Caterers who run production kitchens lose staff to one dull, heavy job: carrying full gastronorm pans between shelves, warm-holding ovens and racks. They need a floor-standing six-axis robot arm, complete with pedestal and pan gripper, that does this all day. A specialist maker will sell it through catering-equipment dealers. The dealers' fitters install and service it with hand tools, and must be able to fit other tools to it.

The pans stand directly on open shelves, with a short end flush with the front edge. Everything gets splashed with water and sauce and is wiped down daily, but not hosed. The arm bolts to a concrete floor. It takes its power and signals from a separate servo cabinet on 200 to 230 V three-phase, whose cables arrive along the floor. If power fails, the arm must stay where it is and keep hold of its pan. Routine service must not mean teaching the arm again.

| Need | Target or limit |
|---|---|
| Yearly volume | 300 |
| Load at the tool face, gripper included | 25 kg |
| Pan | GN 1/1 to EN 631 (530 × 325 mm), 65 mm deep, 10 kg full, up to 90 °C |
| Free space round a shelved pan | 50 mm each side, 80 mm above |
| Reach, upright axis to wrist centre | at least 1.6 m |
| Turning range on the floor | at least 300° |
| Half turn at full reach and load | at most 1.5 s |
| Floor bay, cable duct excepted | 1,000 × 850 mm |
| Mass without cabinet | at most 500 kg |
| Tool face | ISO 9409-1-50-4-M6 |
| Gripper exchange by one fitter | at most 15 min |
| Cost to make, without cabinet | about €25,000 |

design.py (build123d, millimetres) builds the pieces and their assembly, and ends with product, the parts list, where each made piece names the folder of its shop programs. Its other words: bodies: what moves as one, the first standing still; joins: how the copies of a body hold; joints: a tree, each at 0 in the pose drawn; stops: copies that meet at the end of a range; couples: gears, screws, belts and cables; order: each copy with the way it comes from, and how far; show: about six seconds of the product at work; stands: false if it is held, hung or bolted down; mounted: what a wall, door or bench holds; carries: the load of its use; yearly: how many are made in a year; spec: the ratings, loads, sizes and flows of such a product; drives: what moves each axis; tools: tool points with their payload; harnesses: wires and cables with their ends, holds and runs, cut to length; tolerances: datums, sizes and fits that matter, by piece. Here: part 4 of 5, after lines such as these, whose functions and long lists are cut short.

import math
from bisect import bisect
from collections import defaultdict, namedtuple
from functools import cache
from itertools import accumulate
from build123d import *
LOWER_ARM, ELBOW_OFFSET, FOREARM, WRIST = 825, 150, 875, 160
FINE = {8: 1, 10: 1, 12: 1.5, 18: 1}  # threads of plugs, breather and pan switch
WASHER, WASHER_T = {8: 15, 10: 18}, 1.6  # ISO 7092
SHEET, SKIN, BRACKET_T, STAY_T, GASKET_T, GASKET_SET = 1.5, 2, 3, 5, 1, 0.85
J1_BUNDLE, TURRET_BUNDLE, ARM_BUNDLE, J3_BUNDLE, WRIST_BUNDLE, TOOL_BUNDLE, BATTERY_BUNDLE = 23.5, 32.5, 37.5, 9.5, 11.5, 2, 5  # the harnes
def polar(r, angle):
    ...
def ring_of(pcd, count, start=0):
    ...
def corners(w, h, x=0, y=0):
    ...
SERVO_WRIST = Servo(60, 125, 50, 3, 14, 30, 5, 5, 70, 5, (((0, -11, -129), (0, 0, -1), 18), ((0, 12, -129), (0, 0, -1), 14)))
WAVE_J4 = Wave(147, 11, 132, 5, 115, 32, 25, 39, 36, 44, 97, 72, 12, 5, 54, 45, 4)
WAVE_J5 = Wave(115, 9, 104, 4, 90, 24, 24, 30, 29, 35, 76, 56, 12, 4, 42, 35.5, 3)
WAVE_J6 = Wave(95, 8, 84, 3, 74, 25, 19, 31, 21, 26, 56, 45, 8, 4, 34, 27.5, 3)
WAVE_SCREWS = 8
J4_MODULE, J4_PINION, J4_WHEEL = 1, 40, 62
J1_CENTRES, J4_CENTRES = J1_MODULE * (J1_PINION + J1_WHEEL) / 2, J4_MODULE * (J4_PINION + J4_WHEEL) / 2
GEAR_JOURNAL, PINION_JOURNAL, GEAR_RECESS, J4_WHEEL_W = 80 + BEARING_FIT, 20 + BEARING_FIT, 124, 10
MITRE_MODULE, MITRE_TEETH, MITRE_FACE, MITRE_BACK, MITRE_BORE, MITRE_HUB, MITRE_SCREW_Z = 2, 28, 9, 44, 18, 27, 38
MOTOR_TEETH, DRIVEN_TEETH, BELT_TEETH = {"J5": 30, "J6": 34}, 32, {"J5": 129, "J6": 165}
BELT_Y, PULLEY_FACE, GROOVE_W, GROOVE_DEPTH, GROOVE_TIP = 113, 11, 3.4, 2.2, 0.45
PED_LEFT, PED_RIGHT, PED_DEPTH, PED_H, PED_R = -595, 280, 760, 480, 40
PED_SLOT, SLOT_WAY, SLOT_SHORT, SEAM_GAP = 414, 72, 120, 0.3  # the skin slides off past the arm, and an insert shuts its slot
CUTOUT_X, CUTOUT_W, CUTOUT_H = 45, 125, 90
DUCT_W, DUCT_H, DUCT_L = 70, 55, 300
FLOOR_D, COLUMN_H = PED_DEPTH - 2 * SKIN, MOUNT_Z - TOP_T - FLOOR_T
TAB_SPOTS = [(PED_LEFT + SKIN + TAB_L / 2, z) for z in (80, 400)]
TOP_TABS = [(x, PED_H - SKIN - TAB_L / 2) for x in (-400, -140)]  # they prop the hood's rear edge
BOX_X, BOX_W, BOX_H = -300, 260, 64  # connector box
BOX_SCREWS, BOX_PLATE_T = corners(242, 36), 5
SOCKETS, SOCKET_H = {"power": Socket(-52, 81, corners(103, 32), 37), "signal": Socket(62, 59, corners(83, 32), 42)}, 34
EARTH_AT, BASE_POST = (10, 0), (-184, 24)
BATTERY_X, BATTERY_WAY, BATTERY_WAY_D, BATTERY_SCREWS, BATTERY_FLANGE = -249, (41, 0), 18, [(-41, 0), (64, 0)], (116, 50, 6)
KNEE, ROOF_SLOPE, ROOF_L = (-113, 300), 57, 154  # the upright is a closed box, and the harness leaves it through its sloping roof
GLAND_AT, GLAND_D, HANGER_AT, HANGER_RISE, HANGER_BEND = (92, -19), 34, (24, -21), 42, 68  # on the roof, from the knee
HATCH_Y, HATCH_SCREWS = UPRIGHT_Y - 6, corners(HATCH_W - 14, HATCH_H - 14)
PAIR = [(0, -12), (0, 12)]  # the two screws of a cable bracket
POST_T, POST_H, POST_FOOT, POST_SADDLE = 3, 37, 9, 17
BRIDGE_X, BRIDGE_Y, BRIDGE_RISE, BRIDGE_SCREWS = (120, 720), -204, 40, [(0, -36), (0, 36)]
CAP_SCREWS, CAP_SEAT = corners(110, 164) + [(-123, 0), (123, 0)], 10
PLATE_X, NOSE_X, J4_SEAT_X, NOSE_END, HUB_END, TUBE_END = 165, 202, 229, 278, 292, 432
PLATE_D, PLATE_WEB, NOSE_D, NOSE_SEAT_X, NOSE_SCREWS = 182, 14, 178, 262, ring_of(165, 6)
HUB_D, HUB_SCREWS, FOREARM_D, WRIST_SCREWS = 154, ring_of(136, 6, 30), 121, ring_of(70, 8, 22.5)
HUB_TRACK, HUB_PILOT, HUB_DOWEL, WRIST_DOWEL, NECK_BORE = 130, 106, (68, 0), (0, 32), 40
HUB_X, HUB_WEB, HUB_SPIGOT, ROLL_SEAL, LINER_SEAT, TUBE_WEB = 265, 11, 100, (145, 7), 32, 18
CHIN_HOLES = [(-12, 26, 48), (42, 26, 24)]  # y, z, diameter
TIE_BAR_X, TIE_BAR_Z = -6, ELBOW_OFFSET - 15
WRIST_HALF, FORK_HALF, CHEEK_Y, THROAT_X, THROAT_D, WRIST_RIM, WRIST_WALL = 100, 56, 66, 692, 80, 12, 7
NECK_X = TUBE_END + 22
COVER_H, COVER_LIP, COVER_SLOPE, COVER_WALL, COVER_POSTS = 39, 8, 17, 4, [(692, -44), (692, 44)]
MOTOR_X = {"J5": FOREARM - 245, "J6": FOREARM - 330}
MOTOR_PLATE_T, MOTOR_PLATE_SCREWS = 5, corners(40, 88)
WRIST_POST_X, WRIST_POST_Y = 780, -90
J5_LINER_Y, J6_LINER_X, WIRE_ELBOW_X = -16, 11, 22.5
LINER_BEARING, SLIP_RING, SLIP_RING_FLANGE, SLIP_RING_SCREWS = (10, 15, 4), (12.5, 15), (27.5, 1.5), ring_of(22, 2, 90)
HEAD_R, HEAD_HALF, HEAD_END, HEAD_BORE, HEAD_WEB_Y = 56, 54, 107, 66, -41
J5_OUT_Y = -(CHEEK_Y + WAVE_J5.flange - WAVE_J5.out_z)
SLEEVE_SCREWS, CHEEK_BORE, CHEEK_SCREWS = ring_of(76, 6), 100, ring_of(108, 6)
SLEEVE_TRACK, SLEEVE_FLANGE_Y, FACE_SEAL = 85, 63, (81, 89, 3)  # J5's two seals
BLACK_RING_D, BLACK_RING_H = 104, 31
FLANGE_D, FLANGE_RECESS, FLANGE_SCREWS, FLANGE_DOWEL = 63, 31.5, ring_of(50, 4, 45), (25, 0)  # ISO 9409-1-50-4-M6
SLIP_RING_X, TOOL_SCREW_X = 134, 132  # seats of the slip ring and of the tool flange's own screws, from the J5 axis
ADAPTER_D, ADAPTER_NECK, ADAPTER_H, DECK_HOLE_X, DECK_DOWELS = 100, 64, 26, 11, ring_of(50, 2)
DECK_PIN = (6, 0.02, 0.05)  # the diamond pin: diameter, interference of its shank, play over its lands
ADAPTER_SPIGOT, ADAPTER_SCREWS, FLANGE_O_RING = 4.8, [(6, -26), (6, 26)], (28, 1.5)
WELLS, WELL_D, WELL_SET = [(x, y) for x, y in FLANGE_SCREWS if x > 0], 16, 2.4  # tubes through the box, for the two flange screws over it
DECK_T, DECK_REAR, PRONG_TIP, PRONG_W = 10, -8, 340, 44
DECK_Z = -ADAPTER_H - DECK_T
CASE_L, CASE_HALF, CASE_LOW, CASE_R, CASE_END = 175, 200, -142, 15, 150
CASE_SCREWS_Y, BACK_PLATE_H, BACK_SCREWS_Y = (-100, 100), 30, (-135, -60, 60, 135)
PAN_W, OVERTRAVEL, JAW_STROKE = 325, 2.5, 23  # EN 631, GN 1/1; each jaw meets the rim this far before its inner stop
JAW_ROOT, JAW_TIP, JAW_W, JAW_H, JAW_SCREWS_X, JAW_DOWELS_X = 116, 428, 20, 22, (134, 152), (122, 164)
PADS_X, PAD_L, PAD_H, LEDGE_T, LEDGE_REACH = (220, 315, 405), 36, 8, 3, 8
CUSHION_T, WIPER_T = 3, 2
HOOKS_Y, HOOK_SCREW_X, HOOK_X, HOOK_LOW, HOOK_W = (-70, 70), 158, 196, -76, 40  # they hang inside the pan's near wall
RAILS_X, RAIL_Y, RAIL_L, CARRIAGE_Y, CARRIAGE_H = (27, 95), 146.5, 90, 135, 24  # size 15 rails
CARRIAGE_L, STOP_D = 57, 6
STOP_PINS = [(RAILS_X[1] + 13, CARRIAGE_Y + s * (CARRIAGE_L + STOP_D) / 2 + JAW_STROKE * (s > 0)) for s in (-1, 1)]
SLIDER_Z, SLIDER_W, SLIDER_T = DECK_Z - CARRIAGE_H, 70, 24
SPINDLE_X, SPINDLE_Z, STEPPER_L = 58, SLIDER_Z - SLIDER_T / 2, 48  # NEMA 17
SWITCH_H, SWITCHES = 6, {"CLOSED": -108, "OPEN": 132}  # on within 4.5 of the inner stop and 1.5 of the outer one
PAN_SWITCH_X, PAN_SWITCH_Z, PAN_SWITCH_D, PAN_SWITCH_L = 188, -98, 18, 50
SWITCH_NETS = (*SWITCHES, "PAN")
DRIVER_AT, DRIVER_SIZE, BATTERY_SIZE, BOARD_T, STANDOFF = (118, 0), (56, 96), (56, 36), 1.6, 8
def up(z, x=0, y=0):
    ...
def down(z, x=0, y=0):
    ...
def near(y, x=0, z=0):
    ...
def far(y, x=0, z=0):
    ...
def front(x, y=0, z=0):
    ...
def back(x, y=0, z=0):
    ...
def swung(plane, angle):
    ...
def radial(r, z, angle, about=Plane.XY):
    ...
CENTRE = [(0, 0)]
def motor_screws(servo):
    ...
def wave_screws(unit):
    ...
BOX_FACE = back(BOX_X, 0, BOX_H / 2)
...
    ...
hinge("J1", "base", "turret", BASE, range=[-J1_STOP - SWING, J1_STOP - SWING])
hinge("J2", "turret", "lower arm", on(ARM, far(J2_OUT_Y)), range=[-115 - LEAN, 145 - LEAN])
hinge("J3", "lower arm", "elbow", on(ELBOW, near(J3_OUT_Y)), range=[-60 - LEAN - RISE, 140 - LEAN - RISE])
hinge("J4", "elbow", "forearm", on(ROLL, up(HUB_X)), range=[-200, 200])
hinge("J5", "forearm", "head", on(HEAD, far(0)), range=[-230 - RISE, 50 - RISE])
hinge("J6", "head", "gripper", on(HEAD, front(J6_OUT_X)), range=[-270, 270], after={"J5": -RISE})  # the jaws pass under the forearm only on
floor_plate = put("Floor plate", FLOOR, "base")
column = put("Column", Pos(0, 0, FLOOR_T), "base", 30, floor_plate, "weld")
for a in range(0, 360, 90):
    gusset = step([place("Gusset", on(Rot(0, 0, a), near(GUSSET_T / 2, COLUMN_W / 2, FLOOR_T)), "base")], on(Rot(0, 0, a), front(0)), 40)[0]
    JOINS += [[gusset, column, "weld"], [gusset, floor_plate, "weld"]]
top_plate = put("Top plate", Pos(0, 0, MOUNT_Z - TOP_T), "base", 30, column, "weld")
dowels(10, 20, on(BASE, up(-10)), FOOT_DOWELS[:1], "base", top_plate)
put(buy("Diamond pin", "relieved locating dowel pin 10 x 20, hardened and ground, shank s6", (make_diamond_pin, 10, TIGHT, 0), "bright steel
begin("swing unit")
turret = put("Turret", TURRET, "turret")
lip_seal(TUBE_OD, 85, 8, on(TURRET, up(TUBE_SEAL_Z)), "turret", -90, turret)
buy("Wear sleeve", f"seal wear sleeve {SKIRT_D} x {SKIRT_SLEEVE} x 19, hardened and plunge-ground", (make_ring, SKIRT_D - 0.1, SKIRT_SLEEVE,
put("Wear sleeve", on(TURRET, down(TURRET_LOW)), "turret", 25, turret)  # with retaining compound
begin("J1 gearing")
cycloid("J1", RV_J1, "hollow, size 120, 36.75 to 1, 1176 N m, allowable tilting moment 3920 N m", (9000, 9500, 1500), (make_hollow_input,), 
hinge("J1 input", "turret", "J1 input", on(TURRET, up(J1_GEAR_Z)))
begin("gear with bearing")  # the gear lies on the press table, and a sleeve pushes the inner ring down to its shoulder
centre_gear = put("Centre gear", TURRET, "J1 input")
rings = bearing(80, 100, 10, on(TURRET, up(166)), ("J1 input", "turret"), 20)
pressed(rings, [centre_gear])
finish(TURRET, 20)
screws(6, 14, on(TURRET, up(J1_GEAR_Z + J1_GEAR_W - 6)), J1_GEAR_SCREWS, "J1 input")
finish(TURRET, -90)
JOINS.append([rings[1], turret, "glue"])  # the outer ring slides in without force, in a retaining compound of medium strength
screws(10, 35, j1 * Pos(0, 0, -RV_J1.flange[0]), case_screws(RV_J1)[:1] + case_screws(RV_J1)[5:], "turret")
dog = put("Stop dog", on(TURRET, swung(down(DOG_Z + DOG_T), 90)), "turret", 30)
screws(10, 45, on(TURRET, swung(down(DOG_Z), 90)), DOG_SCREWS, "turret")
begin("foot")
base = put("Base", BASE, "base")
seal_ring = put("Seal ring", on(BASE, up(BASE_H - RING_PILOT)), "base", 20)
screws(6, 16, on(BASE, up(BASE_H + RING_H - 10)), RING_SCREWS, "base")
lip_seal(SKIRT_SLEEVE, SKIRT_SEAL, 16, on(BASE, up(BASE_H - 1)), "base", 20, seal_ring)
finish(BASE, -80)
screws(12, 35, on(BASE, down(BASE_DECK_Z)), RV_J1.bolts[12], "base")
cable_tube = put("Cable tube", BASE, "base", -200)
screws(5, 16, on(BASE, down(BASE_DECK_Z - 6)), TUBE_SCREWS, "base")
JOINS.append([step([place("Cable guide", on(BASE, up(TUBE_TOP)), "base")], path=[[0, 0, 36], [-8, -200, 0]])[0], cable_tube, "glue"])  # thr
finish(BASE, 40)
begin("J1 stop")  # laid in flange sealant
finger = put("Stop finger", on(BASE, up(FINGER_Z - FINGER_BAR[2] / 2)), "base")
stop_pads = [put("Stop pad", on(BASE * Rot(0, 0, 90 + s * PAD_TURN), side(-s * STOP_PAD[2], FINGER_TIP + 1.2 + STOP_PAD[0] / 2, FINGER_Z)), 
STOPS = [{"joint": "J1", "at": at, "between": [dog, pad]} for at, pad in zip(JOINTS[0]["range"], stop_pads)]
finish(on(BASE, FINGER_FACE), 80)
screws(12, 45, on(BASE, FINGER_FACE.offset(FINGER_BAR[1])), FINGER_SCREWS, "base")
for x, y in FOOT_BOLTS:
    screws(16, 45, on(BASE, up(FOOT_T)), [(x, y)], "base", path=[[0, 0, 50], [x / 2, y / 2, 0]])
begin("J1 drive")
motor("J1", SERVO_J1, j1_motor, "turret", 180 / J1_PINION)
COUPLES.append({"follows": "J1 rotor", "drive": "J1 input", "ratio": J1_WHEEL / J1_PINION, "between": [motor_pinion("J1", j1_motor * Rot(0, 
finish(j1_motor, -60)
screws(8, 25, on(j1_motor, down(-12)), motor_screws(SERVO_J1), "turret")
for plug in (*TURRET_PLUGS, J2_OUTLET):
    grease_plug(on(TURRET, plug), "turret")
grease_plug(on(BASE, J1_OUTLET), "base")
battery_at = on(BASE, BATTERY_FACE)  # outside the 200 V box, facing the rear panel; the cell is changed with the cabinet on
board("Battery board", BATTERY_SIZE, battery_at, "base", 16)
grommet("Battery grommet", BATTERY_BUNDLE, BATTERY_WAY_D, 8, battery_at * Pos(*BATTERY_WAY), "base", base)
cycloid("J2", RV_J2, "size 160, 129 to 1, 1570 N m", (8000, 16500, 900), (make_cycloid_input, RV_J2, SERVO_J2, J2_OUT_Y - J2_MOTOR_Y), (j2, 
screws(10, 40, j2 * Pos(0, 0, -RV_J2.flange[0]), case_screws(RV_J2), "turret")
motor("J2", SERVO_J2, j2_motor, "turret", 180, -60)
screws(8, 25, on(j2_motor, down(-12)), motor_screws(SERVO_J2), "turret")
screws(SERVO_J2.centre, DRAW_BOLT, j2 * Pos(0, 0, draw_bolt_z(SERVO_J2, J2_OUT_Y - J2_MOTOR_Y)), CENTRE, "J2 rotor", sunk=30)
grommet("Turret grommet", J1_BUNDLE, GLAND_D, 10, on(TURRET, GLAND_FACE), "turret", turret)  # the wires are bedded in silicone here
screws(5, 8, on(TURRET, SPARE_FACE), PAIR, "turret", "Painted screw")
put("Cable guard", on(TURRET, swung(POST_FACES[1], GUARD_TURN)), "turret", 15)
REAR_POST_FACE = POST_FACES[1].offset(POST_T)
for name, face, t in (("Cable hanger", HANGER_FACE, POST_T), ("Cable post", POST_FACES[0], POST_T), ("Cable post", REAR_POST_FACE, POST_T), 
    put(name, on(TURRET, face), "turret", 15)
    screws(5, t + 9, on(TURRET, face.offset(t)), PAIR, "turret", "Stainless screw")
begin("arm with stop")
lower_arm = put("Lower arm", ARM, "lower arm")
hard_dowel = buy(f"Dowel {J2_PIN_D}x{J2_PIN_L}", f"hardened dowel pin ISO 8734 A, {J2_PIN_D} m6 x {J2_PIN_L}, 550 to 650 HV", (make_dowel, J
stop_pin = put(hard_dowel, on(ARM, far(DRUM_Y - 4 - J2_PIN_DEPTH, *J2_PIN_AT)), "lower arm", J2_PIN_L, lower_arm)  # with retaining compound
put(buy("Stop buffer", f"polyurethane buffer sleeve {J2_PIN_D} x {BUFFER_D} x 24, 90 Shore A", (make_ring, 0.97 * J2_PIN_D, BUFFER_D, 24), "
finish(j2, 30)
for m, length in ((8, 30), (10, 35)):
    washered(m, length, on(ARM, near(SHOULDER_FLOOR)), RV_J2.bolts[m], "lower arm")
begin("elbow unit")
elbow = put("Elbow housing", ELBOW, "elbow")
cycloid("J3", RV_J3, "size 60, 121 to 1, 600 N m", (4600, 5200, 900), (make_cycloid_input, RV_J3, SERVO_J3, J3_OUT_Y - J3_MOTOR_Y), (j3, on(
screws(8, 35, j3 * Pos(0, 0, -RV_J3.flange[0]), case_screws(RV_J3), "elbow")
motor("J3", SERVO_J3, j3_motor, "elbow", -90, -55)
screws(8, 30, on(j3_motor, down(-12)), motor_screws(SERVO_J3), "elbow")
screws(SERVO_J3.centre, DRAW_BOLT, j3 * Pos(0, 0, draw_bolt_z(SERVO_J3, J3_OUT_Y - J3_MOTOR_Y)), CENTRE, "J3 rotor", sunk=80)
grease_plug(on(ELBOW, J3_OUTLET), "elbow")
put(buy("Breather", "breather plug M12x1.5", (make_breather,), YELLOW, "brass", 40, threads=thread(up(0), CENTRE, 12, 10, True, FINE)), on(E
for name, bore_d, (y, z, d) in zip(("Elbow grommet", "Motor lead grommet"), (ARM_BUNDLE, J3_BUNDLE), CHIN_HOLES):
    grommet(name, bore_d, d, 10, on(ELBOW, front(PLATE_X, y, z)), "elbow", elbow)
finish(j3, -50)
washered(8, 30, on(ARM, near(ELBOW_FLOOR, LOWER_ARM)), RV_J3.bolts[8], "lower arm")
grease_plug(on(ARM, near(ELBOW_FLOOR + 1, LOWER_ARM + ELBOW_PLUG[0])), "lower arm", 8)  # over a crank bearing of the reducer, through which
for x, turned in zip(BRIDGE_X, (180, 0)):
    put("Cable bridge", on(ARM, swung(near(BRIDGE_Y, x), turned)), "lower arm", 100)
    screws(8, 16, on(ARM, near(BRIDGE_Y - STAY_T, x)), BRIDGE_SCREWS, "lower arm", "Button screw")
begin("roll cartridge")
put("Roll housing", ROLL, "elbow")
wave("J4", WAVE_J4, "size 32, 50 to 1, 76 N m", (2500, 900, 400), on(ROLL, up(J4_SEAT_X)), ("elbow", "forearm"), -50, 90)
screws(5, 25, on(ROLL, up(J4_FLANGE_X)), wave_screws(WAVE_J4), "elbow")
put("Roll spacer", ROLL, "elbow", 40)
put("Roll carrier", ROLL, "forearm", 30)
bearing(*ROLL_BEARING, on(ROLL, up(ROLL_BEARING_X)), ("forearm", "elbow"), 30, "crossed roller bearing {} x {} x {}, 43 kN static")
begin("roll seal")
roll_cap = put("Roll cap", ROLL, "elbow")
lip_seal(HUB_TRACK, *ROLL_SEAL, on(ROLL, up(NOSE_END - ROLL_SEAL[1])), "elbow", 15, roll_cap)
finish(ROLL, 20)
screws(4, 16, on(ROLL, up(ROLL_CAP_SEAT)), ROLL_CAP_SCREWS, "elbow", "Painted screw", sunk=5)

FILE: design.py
wheel = put("J4 wheel", on(ROLL, up(J4_WHEEL_X)), "J4 input", -15)
screws(4, 12, on(ROLL, down(J4_WHEEL_X - J4_WHEEL_W + 4)), ring_of(WAVE_J4.in_pcd, 6), "J4 input")
begin("J4 drive")
j4_motor = on(ROLL, up(PLATE_X, 0, -J4_CENTRES))
motor("J4", SERVO_WRIST, j4_motor, "elbow")
COUPLES.append({"follows": "J4 rotor", "drive": "J4 input", "ratio": -J4_WHEEL / J4_PINION, "between": [motor_pinion("J4", j4_motor), wheel]})
motor_plate = put("Roll motor plate", ROLL, "elbow", 50)
screws(5, 16, on(j4_motor, down(-8)), motor_screws(SERVO_WRIST), "elbow")
lip_seal(30, 40, 7, on(ROLL, down(PLATE_X + PLATE_WEB)), "elbow", -35, motor_plate)
finish(ROLL, -30)
for plug in NOSE_PLUGS + J4_PLUGS:
    grease_plug(on(ROLL, plug), "elbow")
finish(ROLL, 150)
screws(6, 110, on(ROLL, up(NOSE_SEAT_X)), NOSE_SCREWS, "elbow", "Painted screw")
begin("hub with liner")  # liner and dowel are pressed in while the hub lies on a ring anvil
hub = put("Roll hub", ROLL, "forearm")
put("J4 liner", ROLL, "forearm", 150, hub)
dowels(6, 16, on(ROLL, up(HUB_END - 8)), [HUB_DOWEL], "forearm", hub)
finish(ROLL, 150)
screws(5, 30, on(ROLL, up(HUB_X + HUB_WEB)), ring_of(WAVE_J4.out_pcd, WAVE_J4.out_count), "forearm")
begin("forearm")  # it comes off the hub whole, and the neck's screws are then in reach; they are tightened to 20 kN
wrist = put("Wrist housing", FORE, "forearm")
dowels(6, 16, on(ROLL, down(TUBE_END + 9, *WRIST_DOWEL)), CENTRE, "forearm", wrist)
put("Forearm tube", ROLL, "forearm", -20)
neck = on(ROLL, down(TUBE_END - TUBE_WEB))
buy("Neck washer", "hardened washer ISO 7089 M8, 300 HV", (make_ring, 8.4, 16, WASHER_T), "blackened steel", "hardened steel", 1.8)
step([place("Neck washer", neck * Pos(*s), "forearm") for s in WRIST_SCREWS], neck, 140)
screws(8, 40, neck * Pos(0, 0, WASHER_T), WRIST_SCREWS, "forearm", sunk=130)
finish(ROLL, 20)
for at in HUB_SCREWS:
    screws(6, 20, on(ROLL, up(HUB_END + 12)), [at], "forearm", "Painted screw", path=[[length * c for c in way(ROLL, *out)] for length, out in ((60, (0, 0, 1)), (90, (*at, 0)))])
grommet("Forearm grommet", WRIST_BUNDLE, NECK_BORE, 10, on(ROLL, up(NECK_X)), "forearm", wrist)
grommet("Throat plug", 0, THROAT_D, WRIST_WALL, on(ROLL, up(THROAT_X)), "forearm", wrist)

# ---- J5 and J6
begin("sealed head")
head = put("Wrist head", HEAD, "head")
buy("Face seal", "axial lip seal {} x {} x {}".format(*FACE_SEAL), (make_face_seal,), "black rubber", "rubber FKM", 4)  # sold by the size of its seat, and shut in by the J5 reducer's case, on which its lip runs; drawn stretched, as it sits
put("Face seal", on(HEAD, near(FACE_SEAL[2] - 1 - HEAD_HALF)), "head", 10, head)
finish(ROLL, 200)
j5, across = on(HEAD, far(J5_OUT_Y - WAVE_J5.out_z)), on(HEAD, far(0))
j5_case = on(FORE, far(J5_OUT_Y - WAVE_J5.out_z, FOREARM))
wave("J5", WAVE_J5, "size 25 high torque, 80 to 1, 82 N m", (1400, 420, 200), j5_case, ("forearm", "head"), -80, -60, -pulley_turns("J5")[1])
PLACES["J5 reducer output"] = [j5]
screws(4, 18, on(j5_case, down(0)), wave_screws(WAVE_J5), "forearm")
screws(4, 16, on(HEAD, far(HEAD_WEB_Y)), ring_of(WAVE_J5.out_pcd, WAVE_J5.out_count), "head")
begin("wire guide")
wire_elbow = put("Wire elbow", HEAD, "head")
j5_liner = put("J5 liner", on(HEAD, near(J5_LINER_Y)), "head", 30, wire_elbow, "glue")
finish(across, 180)
JOINS.append([j5_liner, head, "glue"])
j6, flange = on(HEAD, J6_SEAT), on(HEAD, swung(front(0), 90))
begin("J6 gearing")
wave("J6", WAVE_J6, "size 20 high torque, 50 to 1, 33 N m", (850, 250, 120), j6, ("head", "gripper"), -50, 0, -180 / WAVE_SCREWS)
stem = put("Mitre stem", on(HEAD, front(0)), "J6 input", -10)
screws(3, 10, on(HEAD, back(J6_IN_X - 6)), ring_of(WAVE_J6.in_pcd, 6), "J6 input")
mitre_wheel = mitre_gear("right", on(HEAD, front(0)), "J6 input", stem)
finish(j6, 100)
black_ring = put("Flange ring", j6, "head", 30)
screws(3, 25, j6 * Pos(0, 0, 17), wave_screws(WAVE_J6), "head", sunk=14)
lip_seal(FLANGE_D, 75, 7, j6 * Pos(0, 0, BLACK_RING_H - 7), "head", 12, black_ring)
for plug in [on(j6, face) for face in RING_PLUGS] + [on(HEAD, face) for face in HEAD_PLUGS]:
    grease_plug(plug, "head")
for face in HEAD_SCREWS:
    screws(4, 6, on(HEAD, face), CENTRE, "head", "Painted screw")
j6_liner = put("J6 liner", on(flange, up(J6_LINER_X)), "head", 135, wire_elbow, "glue")  # the liners' epoxy sets with the flange on, whose bearing lines them up
begin("output flange")
tool_flange = put("Tool flange", flange, "gripper")
pressed(bearing(*LINER_BEARING, on(flange, up(J6_OUT_X + 1)), ("head", "gripper"), 40)[1:], [tool_flange])
lip_seal(*LINER_BEARING[:2], 3, on(flange, up(J6_OUT_X + 1 + LINER_BEARING[2])), "gripper", 35, tool_flange, "FKM")
dowels(6, 16, on(TOOL, down(8)), [FLANGE_DOWEL], "gripper", tool_flange)
finish(flange, 25)
screws(4, 12, on(flange, up(TOOL_SCREW_X)), TOOL_SCREWS, "gripper", sunk=WRIST - TOOL_SCREW_X)
capsule, slip_ring_at = "capsule slip ring 12.5, 4 gold rings of 2 A, flanged, with leads and a rubber-sleeved rotor stub", on(flange, up(SLIP_RING_X))
buy("Slip ring", capsule, (make_slip_ring,), "black plastic", "PBT-GF30", 4)
buy("Slip ring rotor", capsule, (make_slip_ring_rotor,), "black plastic", "PBT-GF30", 1)
slip_ring, slip_rotor = step([place("Slip ring", slip_ring_at, "gripper"), place("Slip ring rotor", slip_ring_at, "head")], slip_ring_at, 40)
JOINS.append([slip_rotor, j6_liner, "press"])
screws(3, 6, slip_ring_at * Pos(0, 0, SLIP_RING_FLANGE[1]), SLIP_RING_SCREWS, "gripper", "Stainless screw", sunk=30)

# ---- Their belt drives; a shaft takes J6 through the far cheek
j5_pulley = on(FORE, swung(near(-J5_IN_Y, FOREARM), pulley_turns("J5")[1]))
DRIVEN = {"J5": put("J5 pulley", j5_pulley, "J5 input", 15)}
screws(3, 16, j5_pulley * Pos(0, 0, J5_PULLEY_TOP - 2), ring_of(WAVE_J5.in_pcd, 6), "J5 input")
begin("pinion cartridge")
j6_shaft = on(FORE, swung(far(0, FOREARM), pulley_turns("J6")[1]))
shaft = put("Pinion shaft", j6_shaft, "J6 shaft")
ring_pairs = [bearing(20, 42, 12, across * Pos(0, 0, y), ("J6 shaft", "head"), travel) for y, travel in ((MITRE_BACK, -40), (SLEEVE_END - 12, 60))]
buy("Wave washer", "wave spring washer for bearing 6004, 41.6 x 35 x 0.5, 75 N", (make_wave_washer,), "blackened steel", "spring steel", 1.6, flexible=True)
put("Wave washer", across * Pos(0, 0, MITRE_BACK - WAVE_WASHER_H), "head", -30)
sleeve = put("Pinion sleeve", across, "head", -80)
begin("shaft seal")
retainer = put("Bearing retainer", across * Pos(0, 0, SLEEVE_END), "head")
lip_seal(20, 35, 7, across * Pos(0, 0, SLEEVE_END + 0.5), "head", -10, retainer)
finish(across, 45)
screws(3, 16, across * Pos(0, 0, SLEEVE_END + RETAINER_H), RETAINER_SCREWS, "head")
put(buy("Pulley key", f"parallel key DIN 6885 A 5 x 5 x {KEY_L}", (make_key,), "bright steel", C45, 3), on(j6_shaft, front(key_top(SERVO_WRIST), 0, KEY_Y)), "J6 shaft", 8)

mitre_pinion = mitre_gear("left", across * Rot(0, 0, 180 / MITRE_TEETH), "J6 shaft", shaft)
finish(across, 95, lead=300, at=spot(across, 0, 0, 0))  # the spiral teeth roll into mesh
screws(4, 18, across * Pos(0, 0, SLEEVE_FLANGE_Y), SLEEVE_SCREWS, "head")
lip_seal(SLEEVE_TRACK, CHEEK_BORE, 6, on(FORE, near(CHEEK_Y - 4, FOREARM)), "forearm", -80, wrist, "FKM")
pressed(bearing(60, 78, 10, across * Pos(0, 0, 72), ("head", "forearm"), 65), [sleeve])
put("Cheek cap", on(FORE, far(0, FOREARM)), "forearm", 75)
screws(4, 16, on(FORE, far(CHEEK_Y + 8, FOREARM)), CHEEK_SCREWS, "forearm", "Stainless screw")
for rings in ring_pairs:
    pressed(rings, [shaft])
DRIVEN["J6"] = pulley(DRIVEN_TEETH, j6_shaft * Pos(0, 0, BELT_Y), "J6 shaft", flanged=False)
hinge("J6 shaft", "head", "J6 shaft", across * Pos(0, 0, SLEEVE_END))
COUPLES.append({"follows": "J6 shaft", "drive": "J6 input", "ratio": -1, "between": [mitre_pinion, mitre_wheel]})
SIDES = (near(-WRIST_HALF), far(WRIST_HALF))
for side in SIDES:
    put("Side gasket", on(FORE, side), "forearm", 40)
for axis, driven, side in (("J5", "J5 input", near), ("J6", "J6 shaft", far)):
    out, turned = on(FORE, side(0, MOTOR_X[axis])), pulley_turns(axis)[0]
    begin(axis + " drive")
    put("Wrist motor plate", out * Pos(0, 0, WRIST_HALF), "forearm")
    motor(axis, SERVO_WRIST, out * Pos(0, 0, WRIST_HALF), "forearm", turned, -35)
    screws(5, 14, on(out, down(WRIST_HALF - 8)), motor_screws(SERVO_WRIST), "forearm", "Stainless screw")
    driver = pulley(MOTOR_TEETH[axis], out * Pos(0, 0, BELT_Y) * Rot(0, 0, turned), axis + " rotor")
    finish(out, 140)
    screws(5, 14, out * Pos(0, 0, WRIST_HALF + MOTOR_PLATE_T), MOTOR_PLATE_SCREWS, "forearm", "Stainless screw")
    buy(axis + " belt", f"timing belt HTD 5M, 9 wide, endless, {BELT_TEETH[axis]} teeth", (make_belt, axis), "black rubber", "rubber", round(0.16 * BELT_TEETH[axis]))
    belt = step([place(axis + " belt", out * Pos(0, 0, BELT_Y), "forearm")], in_place="wound")[0]  # endless: hung on the motor's pulley, slid onto the driven one, then tightened
    COUPLES.append({"follows": axis + " rotor", "drive": driven, "between": [driver, DRIVEN[axis]], "belt": belt})
put("Cable post", on(FORE, WRIST_POST_FACE), "forearm", 45)
screws(5, 12, on(FORE, WRIST_POST_FACE.offset(POST_T)), PAIR[:1], "forearm", "Stainless screw")
screen_screw = screws(5, 12, on(FORE, WRIST_POST_FACE.offset(POST_T + 0.8)), PAIR[1:], "forearm", "Stainless screw")[0]
LAST_OPEN = screen_screw  # the arm's harness is laid after this

# ---- Gripper: built, sealed and tested on the bench. Four screws and one plug join it to the arm
begin("gripper")
adapter = put("Tool adapter", TOOL, "gripper")
dowels(6, 20, on(TOOL, down(DECK_Z + 20)), DECK_DOWELS[1:], "gripper", adapter)
buy("Diamond pin 6x20", "relieved locating dowel pin 6 x 20, stainless, hardened and ground, shank s6, 5.95 over the lands", (make_diamond_pin, *DECK_PIN), "stainless steel", "stainless steel 420", 4)
put("Diamond pin 6x20", on(TOOL, swung(down(DECK_Z + 20, *DECK_DOWELS[0]), 90)), "gripper", 20, adapter)  # its lands lie across the line of the pins, and its reliefs open into the sealed box
deck = put("Gripper deck", on(TOOL, up(DECK_Z)), "gripper", -20)  # laid in silicone sealant
under = on(TOOL, down(DECK_Z))
screws(4, 16, under, ADAPTER_SCREWS, "gripper", "Stainless screw")
for at in WELLS:
    put("Well gasket", under * Pos(*at), "gripper", 15, deck, "glue")
grommet("Deck grommet", TOOL_BUNDLE, 10, 6, under * Pos(DECK_HOLE_X, 0), "gripper", deck)
step([place("Back plate", on(TOOL, back(0, 0, DECK_Z)), "gripper")], under, 15)
screws(4, 20, on(TOOL, up(-ADAPTER_H)), [(DECK_REAR / 2, y) for y in BACK_SCREWS_Y], "gripper", "Stainless screw")
for y in HOOKS_Y:
    put("Rim hook", on(TOOL, up(-ADAPTER_H, HOOK_SCREW_X, y)), "gripper", 15)
screws(5, 12, on(TOOL, up(BRACKET_T - ADAPTER_H)), HOOK_SCREWS, "gripper", "Button screw")
guide = f"profile rail and carriage 15, {RAIL_L} long, tapped from below, stainless"
buy("Rail", guide, (make_rail,), "bright steel", "stainless steel 420", 100, threads=thread(down(0), RAIL_SCREWS, 5, 8))
buy("Carriage", guide, (make_carriage,), "bright steel", "stainless steel 420", 150, threads=thread(up(CARRIAGE_H), CARRIAGE_SCREWS, 4, 7))
JAWS = {"near jaw": -1, "far jaw": 1}
for jaw, s in JAWS.items():
    for x in RAILS_X:
        carriage = step([place("Rail", on(TOOL, down(DECK_Z, x, s * RAIL_Y)), "gripper"), place("Carriage", on(TOOL, down(DECK_Z, x, s * CARRIAGE_Y)), jaw)], under, 15)[1]
        screws(5, 16, on(TOOL, up(-ADAPTER_H, x, s * RAIL_Y)), RAIL_SCREWS, "gripper", "Stainless screw")
    pins = dowels(STOP_D, 20, on(TOOL, down(-ADAPTER_H)), [(x, -s * y) for x, y in STOP_PINS], "gripper", deck)
    STOPS += [{"joint": jaw, "at": at, "between": [carriage, pin]} for at, pin in zip((0, JAW_STROKE), pins)]
    JOINTS.append({"name": jaw, "type": "slide", "on": "gripper", "moves": jaw, "at": spot(TOOL, RAILS_X[1], s * CARRIAGE_Y, DECK_Z - 8), "axis": way(TOOL, 0, s, 0), "range": [0, JAW_STROKE]})
buy("Jaw switch", "flat inductive switch 27 x 10 x 6, 3 mm, 24 V, PNP, IP67, with lead", (make_switch,), "black plastic", "PBT-GF30", 5)
SWITCH_AT = [on(TOOL, down(DECK_Z, JAW_DOWELS_X[1], y)) for y in SWITCHES.values()]
for at in SWITCH_AT:
    put("Jaw switch", at, "gripper", 20)
    screws(3, 12, at * Pos(0, 0, SWITCH_H), SWITCH_SCREWS, "gripper", "Stainless screw")
begin("jaw drive")
stepper_at = on(TOOL, far(STEPPER_L / 2, SPINDLE_X, SPINDLE_Z))
actuator = "stepper motor NEMA 17, 24 V 1.2 A, with through lead screw Tr8x2, right and left hand, and two nuts"
buy("Stepper", actuator, (make_stepper,), "black paint", "aluminium", 330, threads=thread(up(0), corners(31, 31), 3, 6))
buy("Spindle", actuator, (make_spindle,), "stainless steel", SS, 150)
buy("Spindle nut", actuator, (make_spindle_nut,), "bronze", "phosphor bronze", 12)
nut_faces = {jaw: on(TOOL, (near if s > 0 else far)(s * (CARRIAGE_Y - SLIDER_W / 2), SPINDLE_X, SPINDLE_Z)) for jaw, s in JAWS.items()}
stepper, spindle, *nuts = step([place("Stepper", stepper_at, "gripper"), place("Spindle", stepper_at, "spindle"), *[place("Spindle nut", at, jaw) for jaw, at in nut_faces.items()]])
put("Stepper angle", stepper_at * Rot(0, 0, -90), "gripper", 130)
screws(3, 8, stepper_at * Pos(0, 0, BRACKET_T), corners(31, 31), "gripper", "Stainless screw")
SLIDERS = {}
for jaw, s in JAWS.items():
    SLIDERS[jaw] = step([place("Slider", on(TOOL, up(SLIDER_Z - SLIDER_T, 0, s * CARRIAGE_Y)), jaw)], nut_faces[jaw], -45)[0]
    screws(3, 10, nut_faces[jaw] * Pos(0, 0, 3.5), NUT_SCREWS, jaw, "Stainless screw")
finish(under, 60)
screws(4, 12, on(TOOL, down(DECK_Z - BRACKET_T)), [(x, -y) for x, y in ANGLE_SCREWS], "gripper", "Stainless screw")
hinge("spindle", "gripper", "spindle", stepper_at)
COUPLES += [{"follows": "spindle", "drive": "near jaw", "ratio": 180, "between": [spindle, nuts[0]], "unit": True},
            {"follows": "far jaw", "drive": "spindle", "ratio": 1 / 180, "between": [nuts[1], spindle], "unit": True}]
for jaw, s in JAWS.items():
    below = lambda y: on(TOOL, down(SLIDER_Z - SLIDER_T, 0, s * y))
    screws(4, 30, below(CARRIAGE_Y), SLIDER_SCREWS, jaw, "Stainless screw")
    bar = step([place("Jaw", on(TOOL, up(SLIDER_Z, 0, s * JAW_Y)), jaw)], on(TOOL, front(0)), 230)[0]
    dowels(6, 30, below(JAW_Y) * Pos(0, 0, -34), [(x, 0) for x in JAW_DOWELS_X], jaw, bar)
    dowels(6, 40, below(2 * CARRIAGE_Y - JAW_Y) * Pos(0, 0, -40.5), [(JAW_DOWELS_X[1], 0)], jaw, SLIDERS[jaw])
    screws(8, 40, below(JAW_Y), [(x, 0) for x in JAW_SCREWS_X], jaw, "Stainless screw")
    line, low = s * (JAW_Y + PAD_W / 2), SLIDER_Z - PAD_H - LEDGE_T
    put("Jaw wiper", on(TOOL, Plane((CASE_L + WIPER_T * (s < 0), s * JAW_Y, SLIDER_Z), (0, s, 0), (s, 0, 0))), jaw, 260 * s, bar, "glue")
    pads = step([place("Jaw pad", on(TOOL, down(SLIDER_Z, x, line)), jaw) for x in PADS_X], under, 15)
    step([place("Jaw ledge", on(TOOL, up(low, 0, line) if s > 0 else down(low + LEDGE_T, 0, line)), jaw)], under, 15)
    screws(4, 20, on(TOOL, down(low, 0, line)), LEDGE_SCREWS, jaw, "Button screw")
    for x, pad in zip(PADS_X, pads):
        put("Jaw cushion", on(TOOL, (near if s > 0 else far)(s * JAW_Y, x, SLIDER_Z - PAD_H / 2)), jaw, 15, pad, "glue")
    JOINS.append([step([place("End gasket", on(TOOL, up(DECK_Z - GASKET_T)) if s > 0 else under, "gripper")], under, 60)[0], deck, "glue"])
board("Gripper board", DRIVER_SIZE, on(TOOL, down(DECK_Z, *DRIVER_AT)), "gripper", 16)
GRIPPER_OPEN = BENCH[-1]["steps"][-1]["put"][-1]
begin("gripper box")  # its laps on the back plate and the deck's edge are laid in silicone sealant
tray_at = on(TOOL, Plane((0, 0, DECK_Z), (0, 0, -1), (1, 0, 0)))
tray = put("Gripper tray", tray_at, "gripper")
for s in JAWS.values():  # TIG-welded
    case_end = step([place("Gripper end", on(TOOL, Plane((0, s * CASE_END, (DECK_Z + CASE_LOW - 1) / 2), (0, s, 0), (1, 0, 0))), "gripper")], on(TOOL, far(0)), 50 * s)[0]
    JOINS.append([case_end, tray, "weld"])
for at in WELLS:
    put("Screw well", on(TOOL, up(CASE_LOW + SHEET, *at)), "gripper", 120, tray, "weld")
for y in CASE_SCREWS_Y:
    put(buy("Clinch nut", "CLINCH M4", (make_clinch_nut,)), on(TOOL, front(SHEET, y, CASE_SCREW_Z)), "gripper", 8, tray)
wall = on(TOOL, front(CASE_L, 0, PAN_SWITCH_Z))
pan_switch = put(buy("Pan switch", "inductive switch M18x1, one-piece stainless, 10 mm on stainless steel, IP69K, to 100 C, 24 V, PNP, with lead", (make_pan_switch,), "stainless steel", SS, 55,
                     threads=thread(up(PAN_SWITCH_X - CASE_L), CENTRE, PAN_SWITCH_D, PAN_SWITCH_X - CASE_L, True, FINE)), wall, "gripper", -20)
put(buy("Switch nut", "stainless thin nut M18x1", (make_switch_nut,), "stainless steel", SS, 8, threads=thread(up(4), CENTRE, PAN_SWITCH_D, 4, pitches=FINE)), wall, "gripper", 15)
finish(under, 130)
screws(4, 12, on(TOOL, back(DECK_REAR, 0, CASE_SCREW_Z)), [(y, 0) for y in CASE_SCREWS_Y], "gripper")
screws(4, 8, on(TOOL, front(CASE_L, 0, DECK_Z + DECK_T / 2)), [(y, 0) for y in CASE_SCREWS_Y], "gripper", "Button screw")
ORDER.append(BENCH.pop())
put(buy("Flange O-ring", "ORING {}x{}".format(*FLANGE_O_RING), (make_o_ring, *FLANGE_O_RING)), on(TOOL, down((ADAPTER_SPIGOT + 6) / 2)), "gripper", 25)
step(["@gripper"], under, 45)
screws(6, 45, under, FLANGE_SCREWS, "gripper", "Stainless screw", sunk=DECK_Z - CASE_LOW)

# ---- Covers, once the harness is laid
for side in SIDES:
    put("Side cover", on(FORE, side.offset(GASKET_SET)), "forearm", 40)
    screws(4, 16, on(FORE, side.offset(GASKET_SET + COVER_LIP)), cover_screws(), "forearm", "Stainless screw")
    screws(4, 40, on(FORE, side.offset(GASKET_SET + COVER_H - 7)), COVER_POSTS, "forearm", "Stainless screw")
put("Hatch gasket", on(TURRET, HATCH_FACE), "turret", 15)
put("Hatch", on(TURRET, HATCH_FACE.offset(GASKET_SET)), "turret", 15)
screws(4, 10, on(TURRET, HATCH_FACE.offset(GASKET_SET + SHEET)), HATCH_SCREWS, "turret", "Button screw")
put("Elbow gasket", on(ELBOW, SEAM), "elbow", 20)
put("Elbow cover", on(ELBOW, SEAM.offset(GASKET_SET)), "elbow", 90)
screws(5, 20, on(ELBOW, SEAM.offset(GASKET_SET + CAP_SEAT)), CAP_SCREWS, "elbow", "Stainless screw")
begin("connector panel")
box = on(BASE, BOX_FACE)
put("Connector plate", box, "base")
buy("Power socket", "heavy-duty bulkhead socket 16B, crimp modules 4 x 40 A, 8 x 16 A and 24 x 10 A, 250 V", (make_socket, SOCKETS["power"]), "grey paint", "aluminium", 260)
buy("Signal socket", "heavy-duty bulkhead socket 10B, 42 crimp contacts, 10 A 250 V", (make_socket, SOCKETS["signal"]), "grey paint", "aluminium", 180)
sockets = step([place(name.title() + " socket", box * Pos(socket.y, 0, BOX_PLATE_T), "base") for name, socket in SOCKETS.items()], box, 20)
screws(4, 8, box * Pos(0, 0, BOX_PLATE_T + 4), SOCKET_SCREWS, "base", "Button screw")
put(buy("Earth lock washer", "serrated lock washer DIN 6798 A 5.3", (make_ring, 5.3, 10, 0.6), "stainless steel", SS, 0.3), on(box, down(0, *EARTH_AT)), "base", 10)
earth_screw = put(buy("Earth screw", "ISO4762 M5x8", (make_cap_screw, 5, 8), "stainless steel", SS), on(box, down(-1.4, *EARTH_AT)), "base", 12)
finish(box, 60)
screws(5, 14, box * Pos(0, 0, BOX_PLATE_T), BOX_SCREWS, "base", "Stainless screw")
put("Battery gasket", battery_at, "base", 50)
put("Battery cover", battery_at * Pos(0, 0, GASKET_SET), "base", 50)
screws(4, 12, battery_at * Pos(0, 0, GASKET_SET + 4), BATTERY_SCREWS, "base", "Stainless screw")

# ---- Skin: two TIG-welded halves, which go on last and come off for the foot bolts, the sockets and the cell
begin("skin")
hood = put("Hood", Plane((PED_LEFT, 0, 0), (0, 0, 1), (1, 0, 0)).location, "base")
put("Front panel", near(-FLOOR_D / 2).location, "base", 20, hood, "weld")
for x, z in TAB_SPOTS + TOP_TABS:
    put("Panel tab", swung(near(FLOOR_D / 2, x, z), 90 * ((x, z) in TOP_TABS)).location, "base", -20, hood, "weld")
put("Hood sill", swung(up(PED_H - SKIN - BRACKET_T), SLOT_WAY).location, "base", -20, hood, "weld")
finish(path=[[0, 0, 32], [*polar(-850, SLOT_WAY), 0]])
screws(5, 10, near(-PED_DEPTH / 2).location, PANEL_SCREWS, "base", "Button screw")
begin("rear skin")
rear_panel = put("Rear panel", near(PED_DEPTH / 2).location, "base")
put("Hood insert", down(PED_H).location, "base", -20, rear_panel, "weld")
finish(radial(0, 0, SLOT_WAY).location, 500)
screws(5, 8, far(PED_DEPTH / 2).location, [(x, -z) for x, z in PANEL_SCREWS + TAB_SPOTS + TOP_TABS], "base", "Button screw")
buy("Edge trim", "rubber edge trim with lip, for 2 mm sheet, 1.3 m", (make_edge_trim,), "black rubber", "rubber EPDM", 60)
step([place("Edge trim", Pos(0, 0, PED_H), "base")], in_place="wound")  # worked round the hole from the roll
duct = put("Floor duct", near(-FLOOR_D / 2, CUTOUT_X, DUCT_H / 2).location, "base", 20)


# ---- Wiring. The cabinet, which holds six servo amplifiers, the brake relays and the stop circuit, plugs into the two panel sockets.
# 200 to 230 V three-phase from each amplifier, power socket: J2 20 A on 4 mm2 and 40 A contacts, J1 and J3 11 A on 2.5 mm2 and 16 A contacts, J4 to J6 2.6 A on 0.5 mm2 and 10 A contacts.
# 24 V from each brake relay, power socket: 0.3 to 0.8 A on 10 A contacts. The stop button drops the amplifiers' contactor and these relays, and the brakes close.
# 5 V, 0.15 A from each amplifier, signal socket: its encoder. Supply, RS-485 and the battery board's 3.6 V are three twisted pairs in one screen.
# 24 V, 0.6 A from the cabinet (fused there at 1 A) and RS-485, signal socket: through the slip ring on J6 to the gripper board, which runs the jaws and reads the three switches.
# Each screen has a contact of the signal socket, and is earthed in the cabinet.
FEEDS = {"J1": (2.5, 11, 0.5, 0.8), "J2": (4, 20, 0.5, 0.8), "J3": (2.5, 11, 0.5, 0.6), **{axis: (0.5, 2.6, 0.25, 0.3) for axis in ("J4", "J5", "J6")}}  # mm2 and amps of motor and brake
MODULES = {"power A": (4, 40, -30), "power B": (8, 16, -10), "power C": (12, 10, 10), "power D": (12, 10, 30)}  # of the power socket: contacts, their amps, place
PHASE_PINS = {"J2": ("power A", 0), "J1": ("power B", 0), "J3": ("power B", 4), "J4": ("power C", 0), "J5": ("power C", 4), "J6": ("power C", 8)}  # U, V, W and PE follow this pin; the brakes have module D
TOOL_NETS = [("TOOL_24V", "red", 0.6), ("GND", "black", 0.6), ("BUS_A", "blue", 0.01), ("BUS_B", "white", 0.01)]
SLEEVE, SLEEVE_R = "grey conduit 24", TURRET_BUNDLE / 2
ENDS, WIRES, CABLES = {"battery": {"board": "Battery board-1", "ref": "J1"}}, [], []


def end(copy, by, frame, at, out, row, **more):
    return {"on": copy, "by": by, "at": spot(frame, *at), "out": way(frame, *out), "row": way(frame, *row), **more}


def hold(frame, at, along, **by):
    return {**by, "at": spot(frame, *at), "along": way(frame, *along)}


def run(start, length, finish, frame=None, *points, **more):
    return {"via": [start, length, *[spot(frame, *p) for p in points], finish], **more}

def tool_wires(start, finish):
    return [[net, f"{start}.{pin}", f"{finish}.{pin}", f"AWG26 {colour} PTFE flex", a] for pin, (net, colour, a) in enumerate(TOOL_NETS, 1)]


def screened(k, to, cores, pairs):
    """A cable of twisted pairs. Its jacket ends in the connector box, where the first four cores and the drain wire go on to the signal socket."""
    cores = [*cores, (f"SCREEN{k + 1}", "grey", 0)]
    CABLES.append({"kind": f"{2 * pairs}x0.14 screened robot cable, twisted pairs", "from": "jackets", "to": to, "cores": [[net, str(7 * k + pin), str(pin), colour, a] for pin, (net, colour, a) in enumerate(cores, 1)]})
    targets = [f"signal.{5 * k + pin}" for pin in range(1, 5)] + [f"battery.{2 * k + pin}" for pin in (1, 2) if pairs == 3] + [f"signal.{5 * k + 5}"]
    WIRES.extend([net, f"jackets.{7 * k + pin}", target, f"0.14 mm2 {colour} flex", a] for pin, ((net, colour, a), target) in enumerate(zip(cores, targets), 1))


power_back, signal_back = (on(box, down(BOX_PLATE_T - 10, socket.y)) for socket in SOCKETS.values())
for name, (poles, amps, x) in MODULES.items():
    ENDS[name] = end("Connector plate-1", f"heavy-duty {poles}", power_back, (x, 0, 0), (0, 0, 1), (0, 1, 0), drawn=sockets[0], amps=amps, fitted_in_place=True, keyed="modules latched in a lettered frame")
ENDS["frame"] = end(sockets[0], "ferrule", power_back, (-39, 12, 0), (0, 0, 1), (0, 1, 0))  # the socket's own earth contact
ENDS["signal"] = end("Connector plate-1", f"heavy-duty {SOCKETS['signal'].poles}", signal_back, (0, 0, 0), (0, 0, 1), (1, 0, 0), drawn=sockets[1], amps=10, fitted_in_place=True, keyed="housings of two sizes")
ENDS["jackets"] = {"by": "strip", "at": spot(BASE, -218, 18, BOX_H / 2 + 4), "along": [-0.94, 0.34, 0]}
for k, (axis, (servo, at, (case, _))) in enumerate(MOTORS.items()):
    plugs = ("Mini-Fit 2x3", "Micro-Fit 2x4") if servo == SERVO_WRIST else ("M23 6", "M17 8")
    for kind, plug, (mouth, out, _) in zip(("power", "encoder"), plugs, servo.sockets):
        ENDS[f"{axis} {kind}"] = end(case, plug, at, mouth, out, (1, 0, 0), fitted_in_place=axis in ("J3", "J5", "J6"), keyed="coded inserts, and leads cut to reach only their own motor")
    size, amps, brake_size, brake_amps = FEEDS[axis]
    cores = [("U", size, "red", amps), ("V", size, "white", amps), ("W", size, "black", amps), ("PE", size, "green-yellow", 0), ("BRAKE+", brake_size, "orange", brake_amps), ("BRAKE-", brake_size, "blue", brake_amps)]
    module, first = PHASE_PINS[axis]
    contacts = [f"{module}.{first + pin}" for pin in range(1, 5)] + [f"power D.{2 * k + pin}" for pin in (1, 2)]
    WIRES += [[net if net == "PE" else f"{axis}_{net}", contacts[pin - 1], f"{axis} power.{pin}", f"{mm2} mm2 {colour} {'silicone' if mm2 == 4 else 'PTFE'} flex", a] for pin, (net, mm2, colour, a) in enumerate(cores, 1)]
    screened(k, f"{axis} encoder", [(f"{axis}_5V", "red", 0.15), (f"{axis}_0V", "black", 0.15), (f"{axis}_D+", "blue", 0.01), (f"{axis}_D-", "white", 0.01), (f"BAT{k + 1}", "orange", 0.001), ("GND", "brown", 0.001)], 3)
screened(len(MOTORS), "tool", TOOL_NETS, 2)
TOOL_PLUG = (WRIST_POST_X - 44, -CHEEK_Y - 6, 0)  # on the floor of the near cheek
ENDS["tool"] = end(wrist, "JST SM 5", FORE, TOOL_PLUG, (-1, 0, 0), (0, 0, 1), mates="Tool lead.arm", fitted_in_place=True)
WIRES += [["BAT_SENSE", "signal.36", "battery.13", "AWG26 brown PTFE", 0.001], ["GND", "signal.37", "battery.14", "AWG26 black PTFE", 0.001], ["PE", "frame.1", "earth.1", "4 mm2 green-yellow flex"]]
ENDS["earth"] = end(earth_screw, "ring M5", on(box, down(-0.6)), (*EARTH_AT, 0), (0, 1, 0.6), (0, 0, 1))

TONGUES = [at * Pos(15, 0, 2 * STAY_T) * Rot(0, -BRIDGE_RISE, 0) for at in PLACES["Cable bridge"]]
SADDLE = PLACES["Cable hanger"][0] * Pos(POST_FOOT, 0, POST_T + 4) * Rot(0, ROOF_SLOPE - 90, 0) * Pos(HANGER_RISE, 0, 0) * Rot(0, -HANGER_BEND, 0) * Pos(0, 0, -POST_T - 4)
HOLDS = {"power": hold(BASE, (-245, -62, BOX_H / 2), (0.87, -0.5, 0)),
         "base": hold(BASE, (BASE_POST[0] + 16, BASE_POST[1] - 19, BOX_H / 2), (1, -0.15, -0.15), tie=base),
         "gland": hold(on(TURRET, GLAND_FACE), (0, 0, -3.5), (0, 0, 1), by="Turret grommet-1"),
         "hanger": hold(SADDLE, (24, 0, -SLEEVE_R), (1, 0, 0), tie="Cable hanger-1"),
         "front post": hold(on(TURRET, POST_FACES[0]), (0, 0, POST_H + SLEEVE_R + 1), (0.3, 0.9, -0.25), tie="Cable post-1"),
         "rear post": hold(on(TURRET, REAR_POST_FACE), (0, 0, POST_H + 8), (1, 0, 0), tie="Cable post-2"),
         "stay": hold(on(TURRET, STAY_FACE), (44, -62, STAY_T + SLEEVE_R), (0.3, 1, 0), tie="Cable stay-1"),
         "shoulder": hold(TONGUES[0], (34, 0, SLEEVE_R - STAY_T), (-1, 0, 0), tie="Cable bridge-1"),
         "arm top": hold(TONGUES[1], (10, 0, ARM_BUNDLE / 2 - STAY_T), (1, 0, 0), tie="Cable bridge-2"),
         "chin": hold(ELBOW, (PLATE_X - 3.5, *CHIN_HOLES[0][:2]), (-1, 0, 0), by="Elbow grommet-1"),
         "J3 lead": hold(ELBOW, (PLATE_X - 3.5, *CHIN_HOLES[1][:2]), (1, 0, 0), by="Motor lead grommet-1"),
         "J3 fork": hold(ELBOW, (190, 185, 75), (-1, 0.2, 0)),
         "bar": hold(ELBOW, (TIE_BAR_X - 16, 0, TIE_BAR_Z + 14), (1, 0, -0.15), tie=elbow),
         "neck": hold(FORE, (NECK_X - 3.5, 0, 0), (1, 0, 0), by="Forearm grommet-1"),
         "cell": hold(battery_at, (*BATTERY_WAY, -2.5), (0, 0, 1), by="Battery grommet-1")}
RUNS = [*[run(name, length, "power") for name, length in zip(MODULES, (60, 56, 62, 72))], run("power", 200, "base", BASE, (-215, -85, 32), (-200, -30, 32), cover="ties"),
        run("signal", 170, "jackets", BASE, (-272, 80, 22), (-245, 102, 22), (-228, 75, 22), (-240, 45, 28), cover="ties"), run("jackets", 52, "base", cover="ties"), run("earth", 125, "frame"),
        run("jackets", 135, "cell", cover="sleeve"), run("cell", 75, "battery"),
        run("base", 535, "gland", BASE, (-60, 2, 20), (0, 0, 80), (0, 0, 200), (-14, -12, 310)),  # shut in by base and turret; untied, so that each wire twists by itself
        run("gland", 62, "hanger", cover="grey sleeve"),
        run("hanger", 290, "rear post", TURRET, (-185, 45, 370), (-195, 55, 300), (-160, 65, 255), cover="sleeve"),
        run("rear post", 195, "J1 power", TURRET, (-85, 170, 245), (-40, 199, 260), cover="sleeve"),
        run("rear post", 265, "J1 encoder", TURRET, (-85, 175, 240), (-25, 205, 240), (20, 200, 275), cover="sleeve"),
        run("rear post", 330, "J2 power", TURRET, (-88, 180, 235), (-20, 218, 228), (45, 212, 270), cover="sleeve"),
        run("rear post", 335, "J2 encoder", TURRET, (-90, 185, 245), (-20, 236, 245), (45, 241, 290), cover="sleeve"),
        run("hanger", 415, "front post", TURRET, (-190, 0, 400), (-232, -40, 340), (-205, -110, 262), cover=SLEEVE),
        run("front post", 180, "stay", cover=SLEEVE),
        run("stay", 660, "shoulder", TURRET, (160, -270, 215), (235, -335, 320), (160, -315, 415), cover=SLEEVE),
        run("shoulder", 675, "arm top", ARM, (165, -220, 0), (400, -240, 0), (675, -215, 0), cover="grey sleeve"),
        run("arm top", 770, "chin", ELBOW, (58, -325, 21), (176, -255, 121), (245, -130, 90), (225, -35, 40), cover="grey conduit 28"),
        run("chin", 210, "J3 lead", ELBOW, (115, -18, 15), (80, 15, 0), (115, 45, 15), cover="ties"),
        run("J3 lead", 450, "J3 fork", ELBOW, (250, 45, -15), (325, 60, -35), (300, 130, 65), cover="sleeve"),
        run("J3 fork", 112, "J3 power", cover="sleeve"), run("J3 fork", 128, "J3 encoder", cover="sleeve"),
        run("chin", 245, "J4 power", ELBOW, (60, -22, 48), (0, -18, 55), (-8, -5, 80), cover="braid"),
        run("chin", 290, "J4 encoder", ELBOW, (60, 10, 48), (-5, 25, 55), (-20, 15, 95), cover="braid"),
        run("chin", 360, "bar", ELBOW, (60, -8, 48), (-40, -5, 62), (-85, 0, 105), (-60, 0, 150), cover="braid"),
        run("bar", 510, "neck", FORE, (150, 0, 0), (275, 0, 0)),
        run("neck", 270, "J5 power", FORE, (500, 5, 30), (545, 40, 45), (595, 70, 30), (625, 65, -8), cover="braid"),
        run("neck", 285, "J5 encoder", FORE, (500, 0, 35), (545, 35, 52), (595, 80, 40), (628, 70, 14)),
        run("neck", 155, "J6 power", FORE, (488, -25, 5), (510, -65, 10), (540, -62, 11), cover="braid"),
        run("neck", 240, "J6 encoder", FORE, (486, -25, -5), (500, -78, -10), (540, -72, -12)),
        run("neck", 325, "tool", FORE, (500, -10, -30), (560, -50, -45), (640, -80, -42), (675, -80, -5), (700, -84, 0))]
GRIPPER_PLUG = (-5, 0, 2.5 - ADAPTER_H)  # in the adapter's hollow
HARNESSES = [{"name": "Arm", "after": LAST_OPEN, "ends": ENDS, "holds": HOLDS, "runs": RUNS, "wires": WIRES, "cables": CABLES},
             {"name": "Tool lead", "after": LAST_OPEN,  # the slip ring rotor's own leads, drawn through the liners; J5 alone twists them
              "ends": {"arm": end(wrist, "JST SM 5", FORE, TOOL_PLUG, (1, 0, 0), (0, 0, 1), mates="Arm.tool", fitted_in_place=True), "rotor": end(slip_rotor, "lead", slip_ring_at, (0, 0, -6), (0, 0, -1), (1, 0, 0), pitch=0.5),
                       "screen": end(screen_screw, "ring M5", on(FORE, WRIST_POST_FACE.offset(POST_T)), (*PAIR[1], 0), (0, 1, 0.3), (0, 0, 1))},
              "holds": {"cheek": hold(FORE, (WRIST_POST_X, WRIST_POST_Y - POST_H - 2, 0), (1, 0, 0), tie="Cable post-3")},
              "runs": [run("arm", 80, "cheek", cover="twisted"), run("arm", 80, "screen"),
                       {"via": ["cheek", 358, spot(FORE, FOREARM - 20, -132, 0), *[spot(HEAD, *p) for p in ((0, -115, 0), (0, -30, 0), (3, -3, 0), (25, 0, 0))], "rotor"]}],
              "wires": tool_wires("arm", "rotor") + [["SCREEN7", "arm.5", "screen.1", "AWG22 grey flex"]]},
             {"name": "Flange lead", "after": LAST_OPEN, "wires": tool_wires("ring", "plug"),  # long enough to plug in before the gripper is lifted home
              "ends": {"ring": end(slip_ring, "lead", slip_ring_at, (0, 0, SLIP_RING[1]), (0, 0, 1), (1, 0, 0), pitch=1), "plug": end(deck, "JST ZH 4", TOOL, GRIPPER_PLUG, (0, -1, 0), (1, 0, 0), mates="Gripper lead.plug")},
              "runs": [run("ring", 95, "plug", TOOL, (0, 0, -9), (5, -3, -18), (14, 3, -14), (3, 14, -12), (-12, 7, -12), (-13, -8, -16))]},
             {"name": "Gripper lead", "after": GRIPPER_OPEN, "wires": tool_wires("plug", "board"),
              "ends": {"plug": end(deck, "JST ZH 4", TOOL, GRIPPER_PLUG, (0, 1, 0), (1, 0, 0), mates="Flange lead.plug"), "board": {"board": "Gripper board-1", "ref": "J1"}},
              "holds": {"deck": hold(TOOL, (DECK_HOLE_X, 0, DECK_Z + 1.5), (0, 0, -1), by="Deck grommet-1")},
              "runs": [run("plug", 45, "deck", TOOL, (2, 12, -21), (10, 5, -21)), run("deck", 195, "board", TOOL, (16, 0, DECK_Z - 50), (34, 0, DECK_Z - 70), (60, 18, DECK_Z - 72), (94, 26, DECK_Z - 50), cover="twisted")]},
             {"name": "Stepper lead", "after": GRIPPER_OPEN, "runs": [run("motor", 50, "board")],
              "ends": {"motor": end(stepper, "lead", TOOL, (SPINDLE_X + 21.2, -18, SPINDLE_Z - 10), (1, 0, 0), (0, 1, 0)), "board": {"board": "Gripper board-1", "ref": "J2"}},
              "wires": [[f"COIL_{coil}", f"motor.{k}", f"board.{k}", f"AWG24 {colour}", 1.2] for k, (coil, colour) in enumerate((("2B", "black"), ("2A", "green"), ("1A", "red"), ("1B", "blue")), 1)]}]

SWITCH_ENDS = [end(f"Jaw switch-{k}", "lead", at, (-22, 0, SWITCH_H / 2), (-1, 0, 0), (0, 1, 0)) for k, at in enumerate(SWITCH_AT, 1)]
SWITCH_ENDS.append(end(pan_switch, "lead", TOOL, (PAN_SWITCH_X - PAN_SWITCH_L, 0, PAN_SWITCH_Z), (-1, 0, 0), (0, 1, 0)))
for k, (net, switch, length) in enumerate(zip(SWITCH_NETS, SWITCH_ENDS, (115, 135, 200)), 1):
    HARNESSES.append({"name": f"Switch lead {k}", "after": GRIPPER_OPEN, "runs": [run("switch", length, "board")],
                      "ends": {"switch": switch, "board": {"board": "Gripper board-1", "ref": f"J{k + 2}", "keyed": "marked on the board"}},
                      "cables": [{"kind": "3x0.14 cable", "d": 3, "from": "switch", "to": "board",
                                  "cores": [[n, str(pin), str(pin), colour, 0.02] for pin, (n, colour) in enumerate((("+24V", "brown"), ("GND", "blue"), (net, "black")), 1)]}]})


def copies(name):
    make, *sizes = SHAPES[name]
    piece = make(*sizes)
    return [at * piece for at in PLACES[name]]


if __name__ == "__main__":
    assembly = Compound(children=[
        *copies("Floor plate"),  # Floor plate
        *copies("Column"),  # Column
        *copies("Gusset"),  # Gusset
        *copies("Top plate"),  # Top plate
        *copies("Hood"),  # Hood
        *copies("Hood insert"),  # Hood insert
        *copies("Hood sill"),  # Hood sill
        *copies("Front panel"),  # Front panel
        *copies("Rear panel"),  # Rear panel
        *copies("Panel tab"),  # Panel tab
        *copies("Floor duct"),  # Floor duct
        *copies("Cable post"),  # Cable post
        *copies("Cable stay"),  # Cable stay
        *copies("Cable hanger"),  # Cable hanger
        *copies("Cable bridge"),  # Cable bridge
        *copies("Tool adapter"),  # Tool adapter
        *copies("Gripper tray"),  # Gripper tray
        *copies("Gripper end"),  # Gripper end
        *copies("Screw well"),  # Screw well
        *copies("Rim hook"),  # Rim hook
        *copies("Jaw pad"),  # Jaw pad
        *copies("Jaw ledge"),  # Jaw ledge
        *copies("Stepper angle"),  # Stepper angle
        *copies("Base"),  # Base
        *copies("Turret"),  # Turret
        *copies("Lower arm"),  # Lower arm
        *copies("Elbow housing"),  # Elbow housing
        *copies("Elbow cover"),  # Elbow cover
        *copies("Wrist housing"),  # Wrist housing
        *copies("Side cover"),  # Side cover
        *copies("Wrist head"),  # Wrist head
        *copies("Roll motor plate"),  # Roll motor plate
        *copies("Roll housing"),  # Roll housing
        *copies("Roll cap"),  # Roll cap
        *copies("Forearm tube"),  # Forearm tube
        *copies("Seal ring"),  # Seal ring
        *copies("Flange ring"),  # Flange ring
        *copies("J5 pulley"),  # J5 pulley
        *copies("Bearing retainer"),  # Bearing retainer
        *copies("Cheek cap"),  # Cheek cap
        *copies("Gripper deck"),  # Gripper deck
        *copies("Back plate"),  # Back plate
        *copies("Slider"),  # Slider
        *copies("Jaw"),  # Jaw
        *copies("Roll hub"),  # Roll hub
        *copies("Cable tube"),  # Cable tube
        *copies("J4 liner"),  # J4 liner
        *copies("Pinion shaft"),  # Pinion shaft
        *copies("Mitre stem"),  # Mitre stem
        *copies("Tool flange"),  # Tool flange
        *copies("J5 liner"),  # J5 liner
        *copies("Pinion sleeve"),  # Pinion sleeve
        *copies("Roll spacer"),  # Roll spacer
        *copies("Roll carrier"),  # Roll carrier
        *copies("J6 liner"),  # J6 liner
        *copies("Stop dog"),  # Stop dog
        *copies("Stop finger"),  # Stop finger
        *copies("Centre gear"),  # Centre gear
        *copies("J1 pinion"),  # J1 pinion
        *copies("J4 pinion"),  # J4 pinion
        *copies("J4 wheel"),  # J4 wheel
        *copies("Connector plate"),  # Connector plate
        *copies("Wrist motor plate"),  # Wrist motor plate
        *copies("Cable guard"),  # Cable guard
        *copies("Hatch"),  # Hatch
        *copies("Elbow gasket"),  # Elbow gasket
        *copies("Side gasket"),  # Side gasket
        *copies("Battery gasket"),  # Battery gasket
        *copies("Hatch gasket"),  # Hatch gasket
        *copies("Stop pad"),  # Stop pad
        *copies("End gasket"),  # End gasket
        *copies("Well gasket"),  # Well gasket
        *copies("Jaw wiper"),  # Jaw wiper
        *copies("Jaw cushion"),  # Jaw cushion
        *copies("Cable guide"),  # Cable guide
        *copies("Battery cover"),  # Battery cover
        *copies("Wire elbow"),  # Wire elbow
        *copies("Battery board"),  # Battery board
        *copies("Gripper board"),  # Gripper board
        *copies("Dowel 10x20"),  # Dowel 10x20
        *copies("Diamond pin"),  # Diamond pin
        *copies("Lip seal 70"),  # Lip seal 70
        *copies("Wear sleeve"),  # Wear sleeve
        *copies("Bearing 80 inner ring"),  # Bearing 80 inner ring
        *copies("Bearing 80 outer ring"),  # Bearing 80 outer ring
        *copies("J1 reducer case"),  # J1 reducer case
        *copies("J1 reducer output"),  # J1 reducer output
        *copies("J1 reducer input"),  # J1 reducer input
        *copies("Screw M6x14"),  # Screw M6x14
        *copies("Screw M10x35"),  # Screw M10x35
        *copies("Screw M10x45"),  # Screw M10x45
        *copies("Screw M6x16"),  # Screw M6x16
        *copies("Lip seal 280"),  # Lip seal 280
        *copies("Screw M12x35"),  # Screw M12x35
        *copies("Screw M5x16"),  # Screw M5x16
        *copies("Screw M12x45"),  # Screw M12x45
        *copies("Screw M16x45"),  # Screw M16x45
        *copies("J1 motor"),  # J1 motor
        *copies("J1 motor shaft"),  # J1 motor shaft
        *copies("Set screw M6x8"),  # Set screw M6x8
        *copies("Screw M8x25"),  # Screw M8x25
        *copies("Grease plug M10"),  # Grease plug M10
        *copies("Board spacer"),  # Board spacer
        *copies("Stainless screw M3x16"),  # Stainless screw M3x16
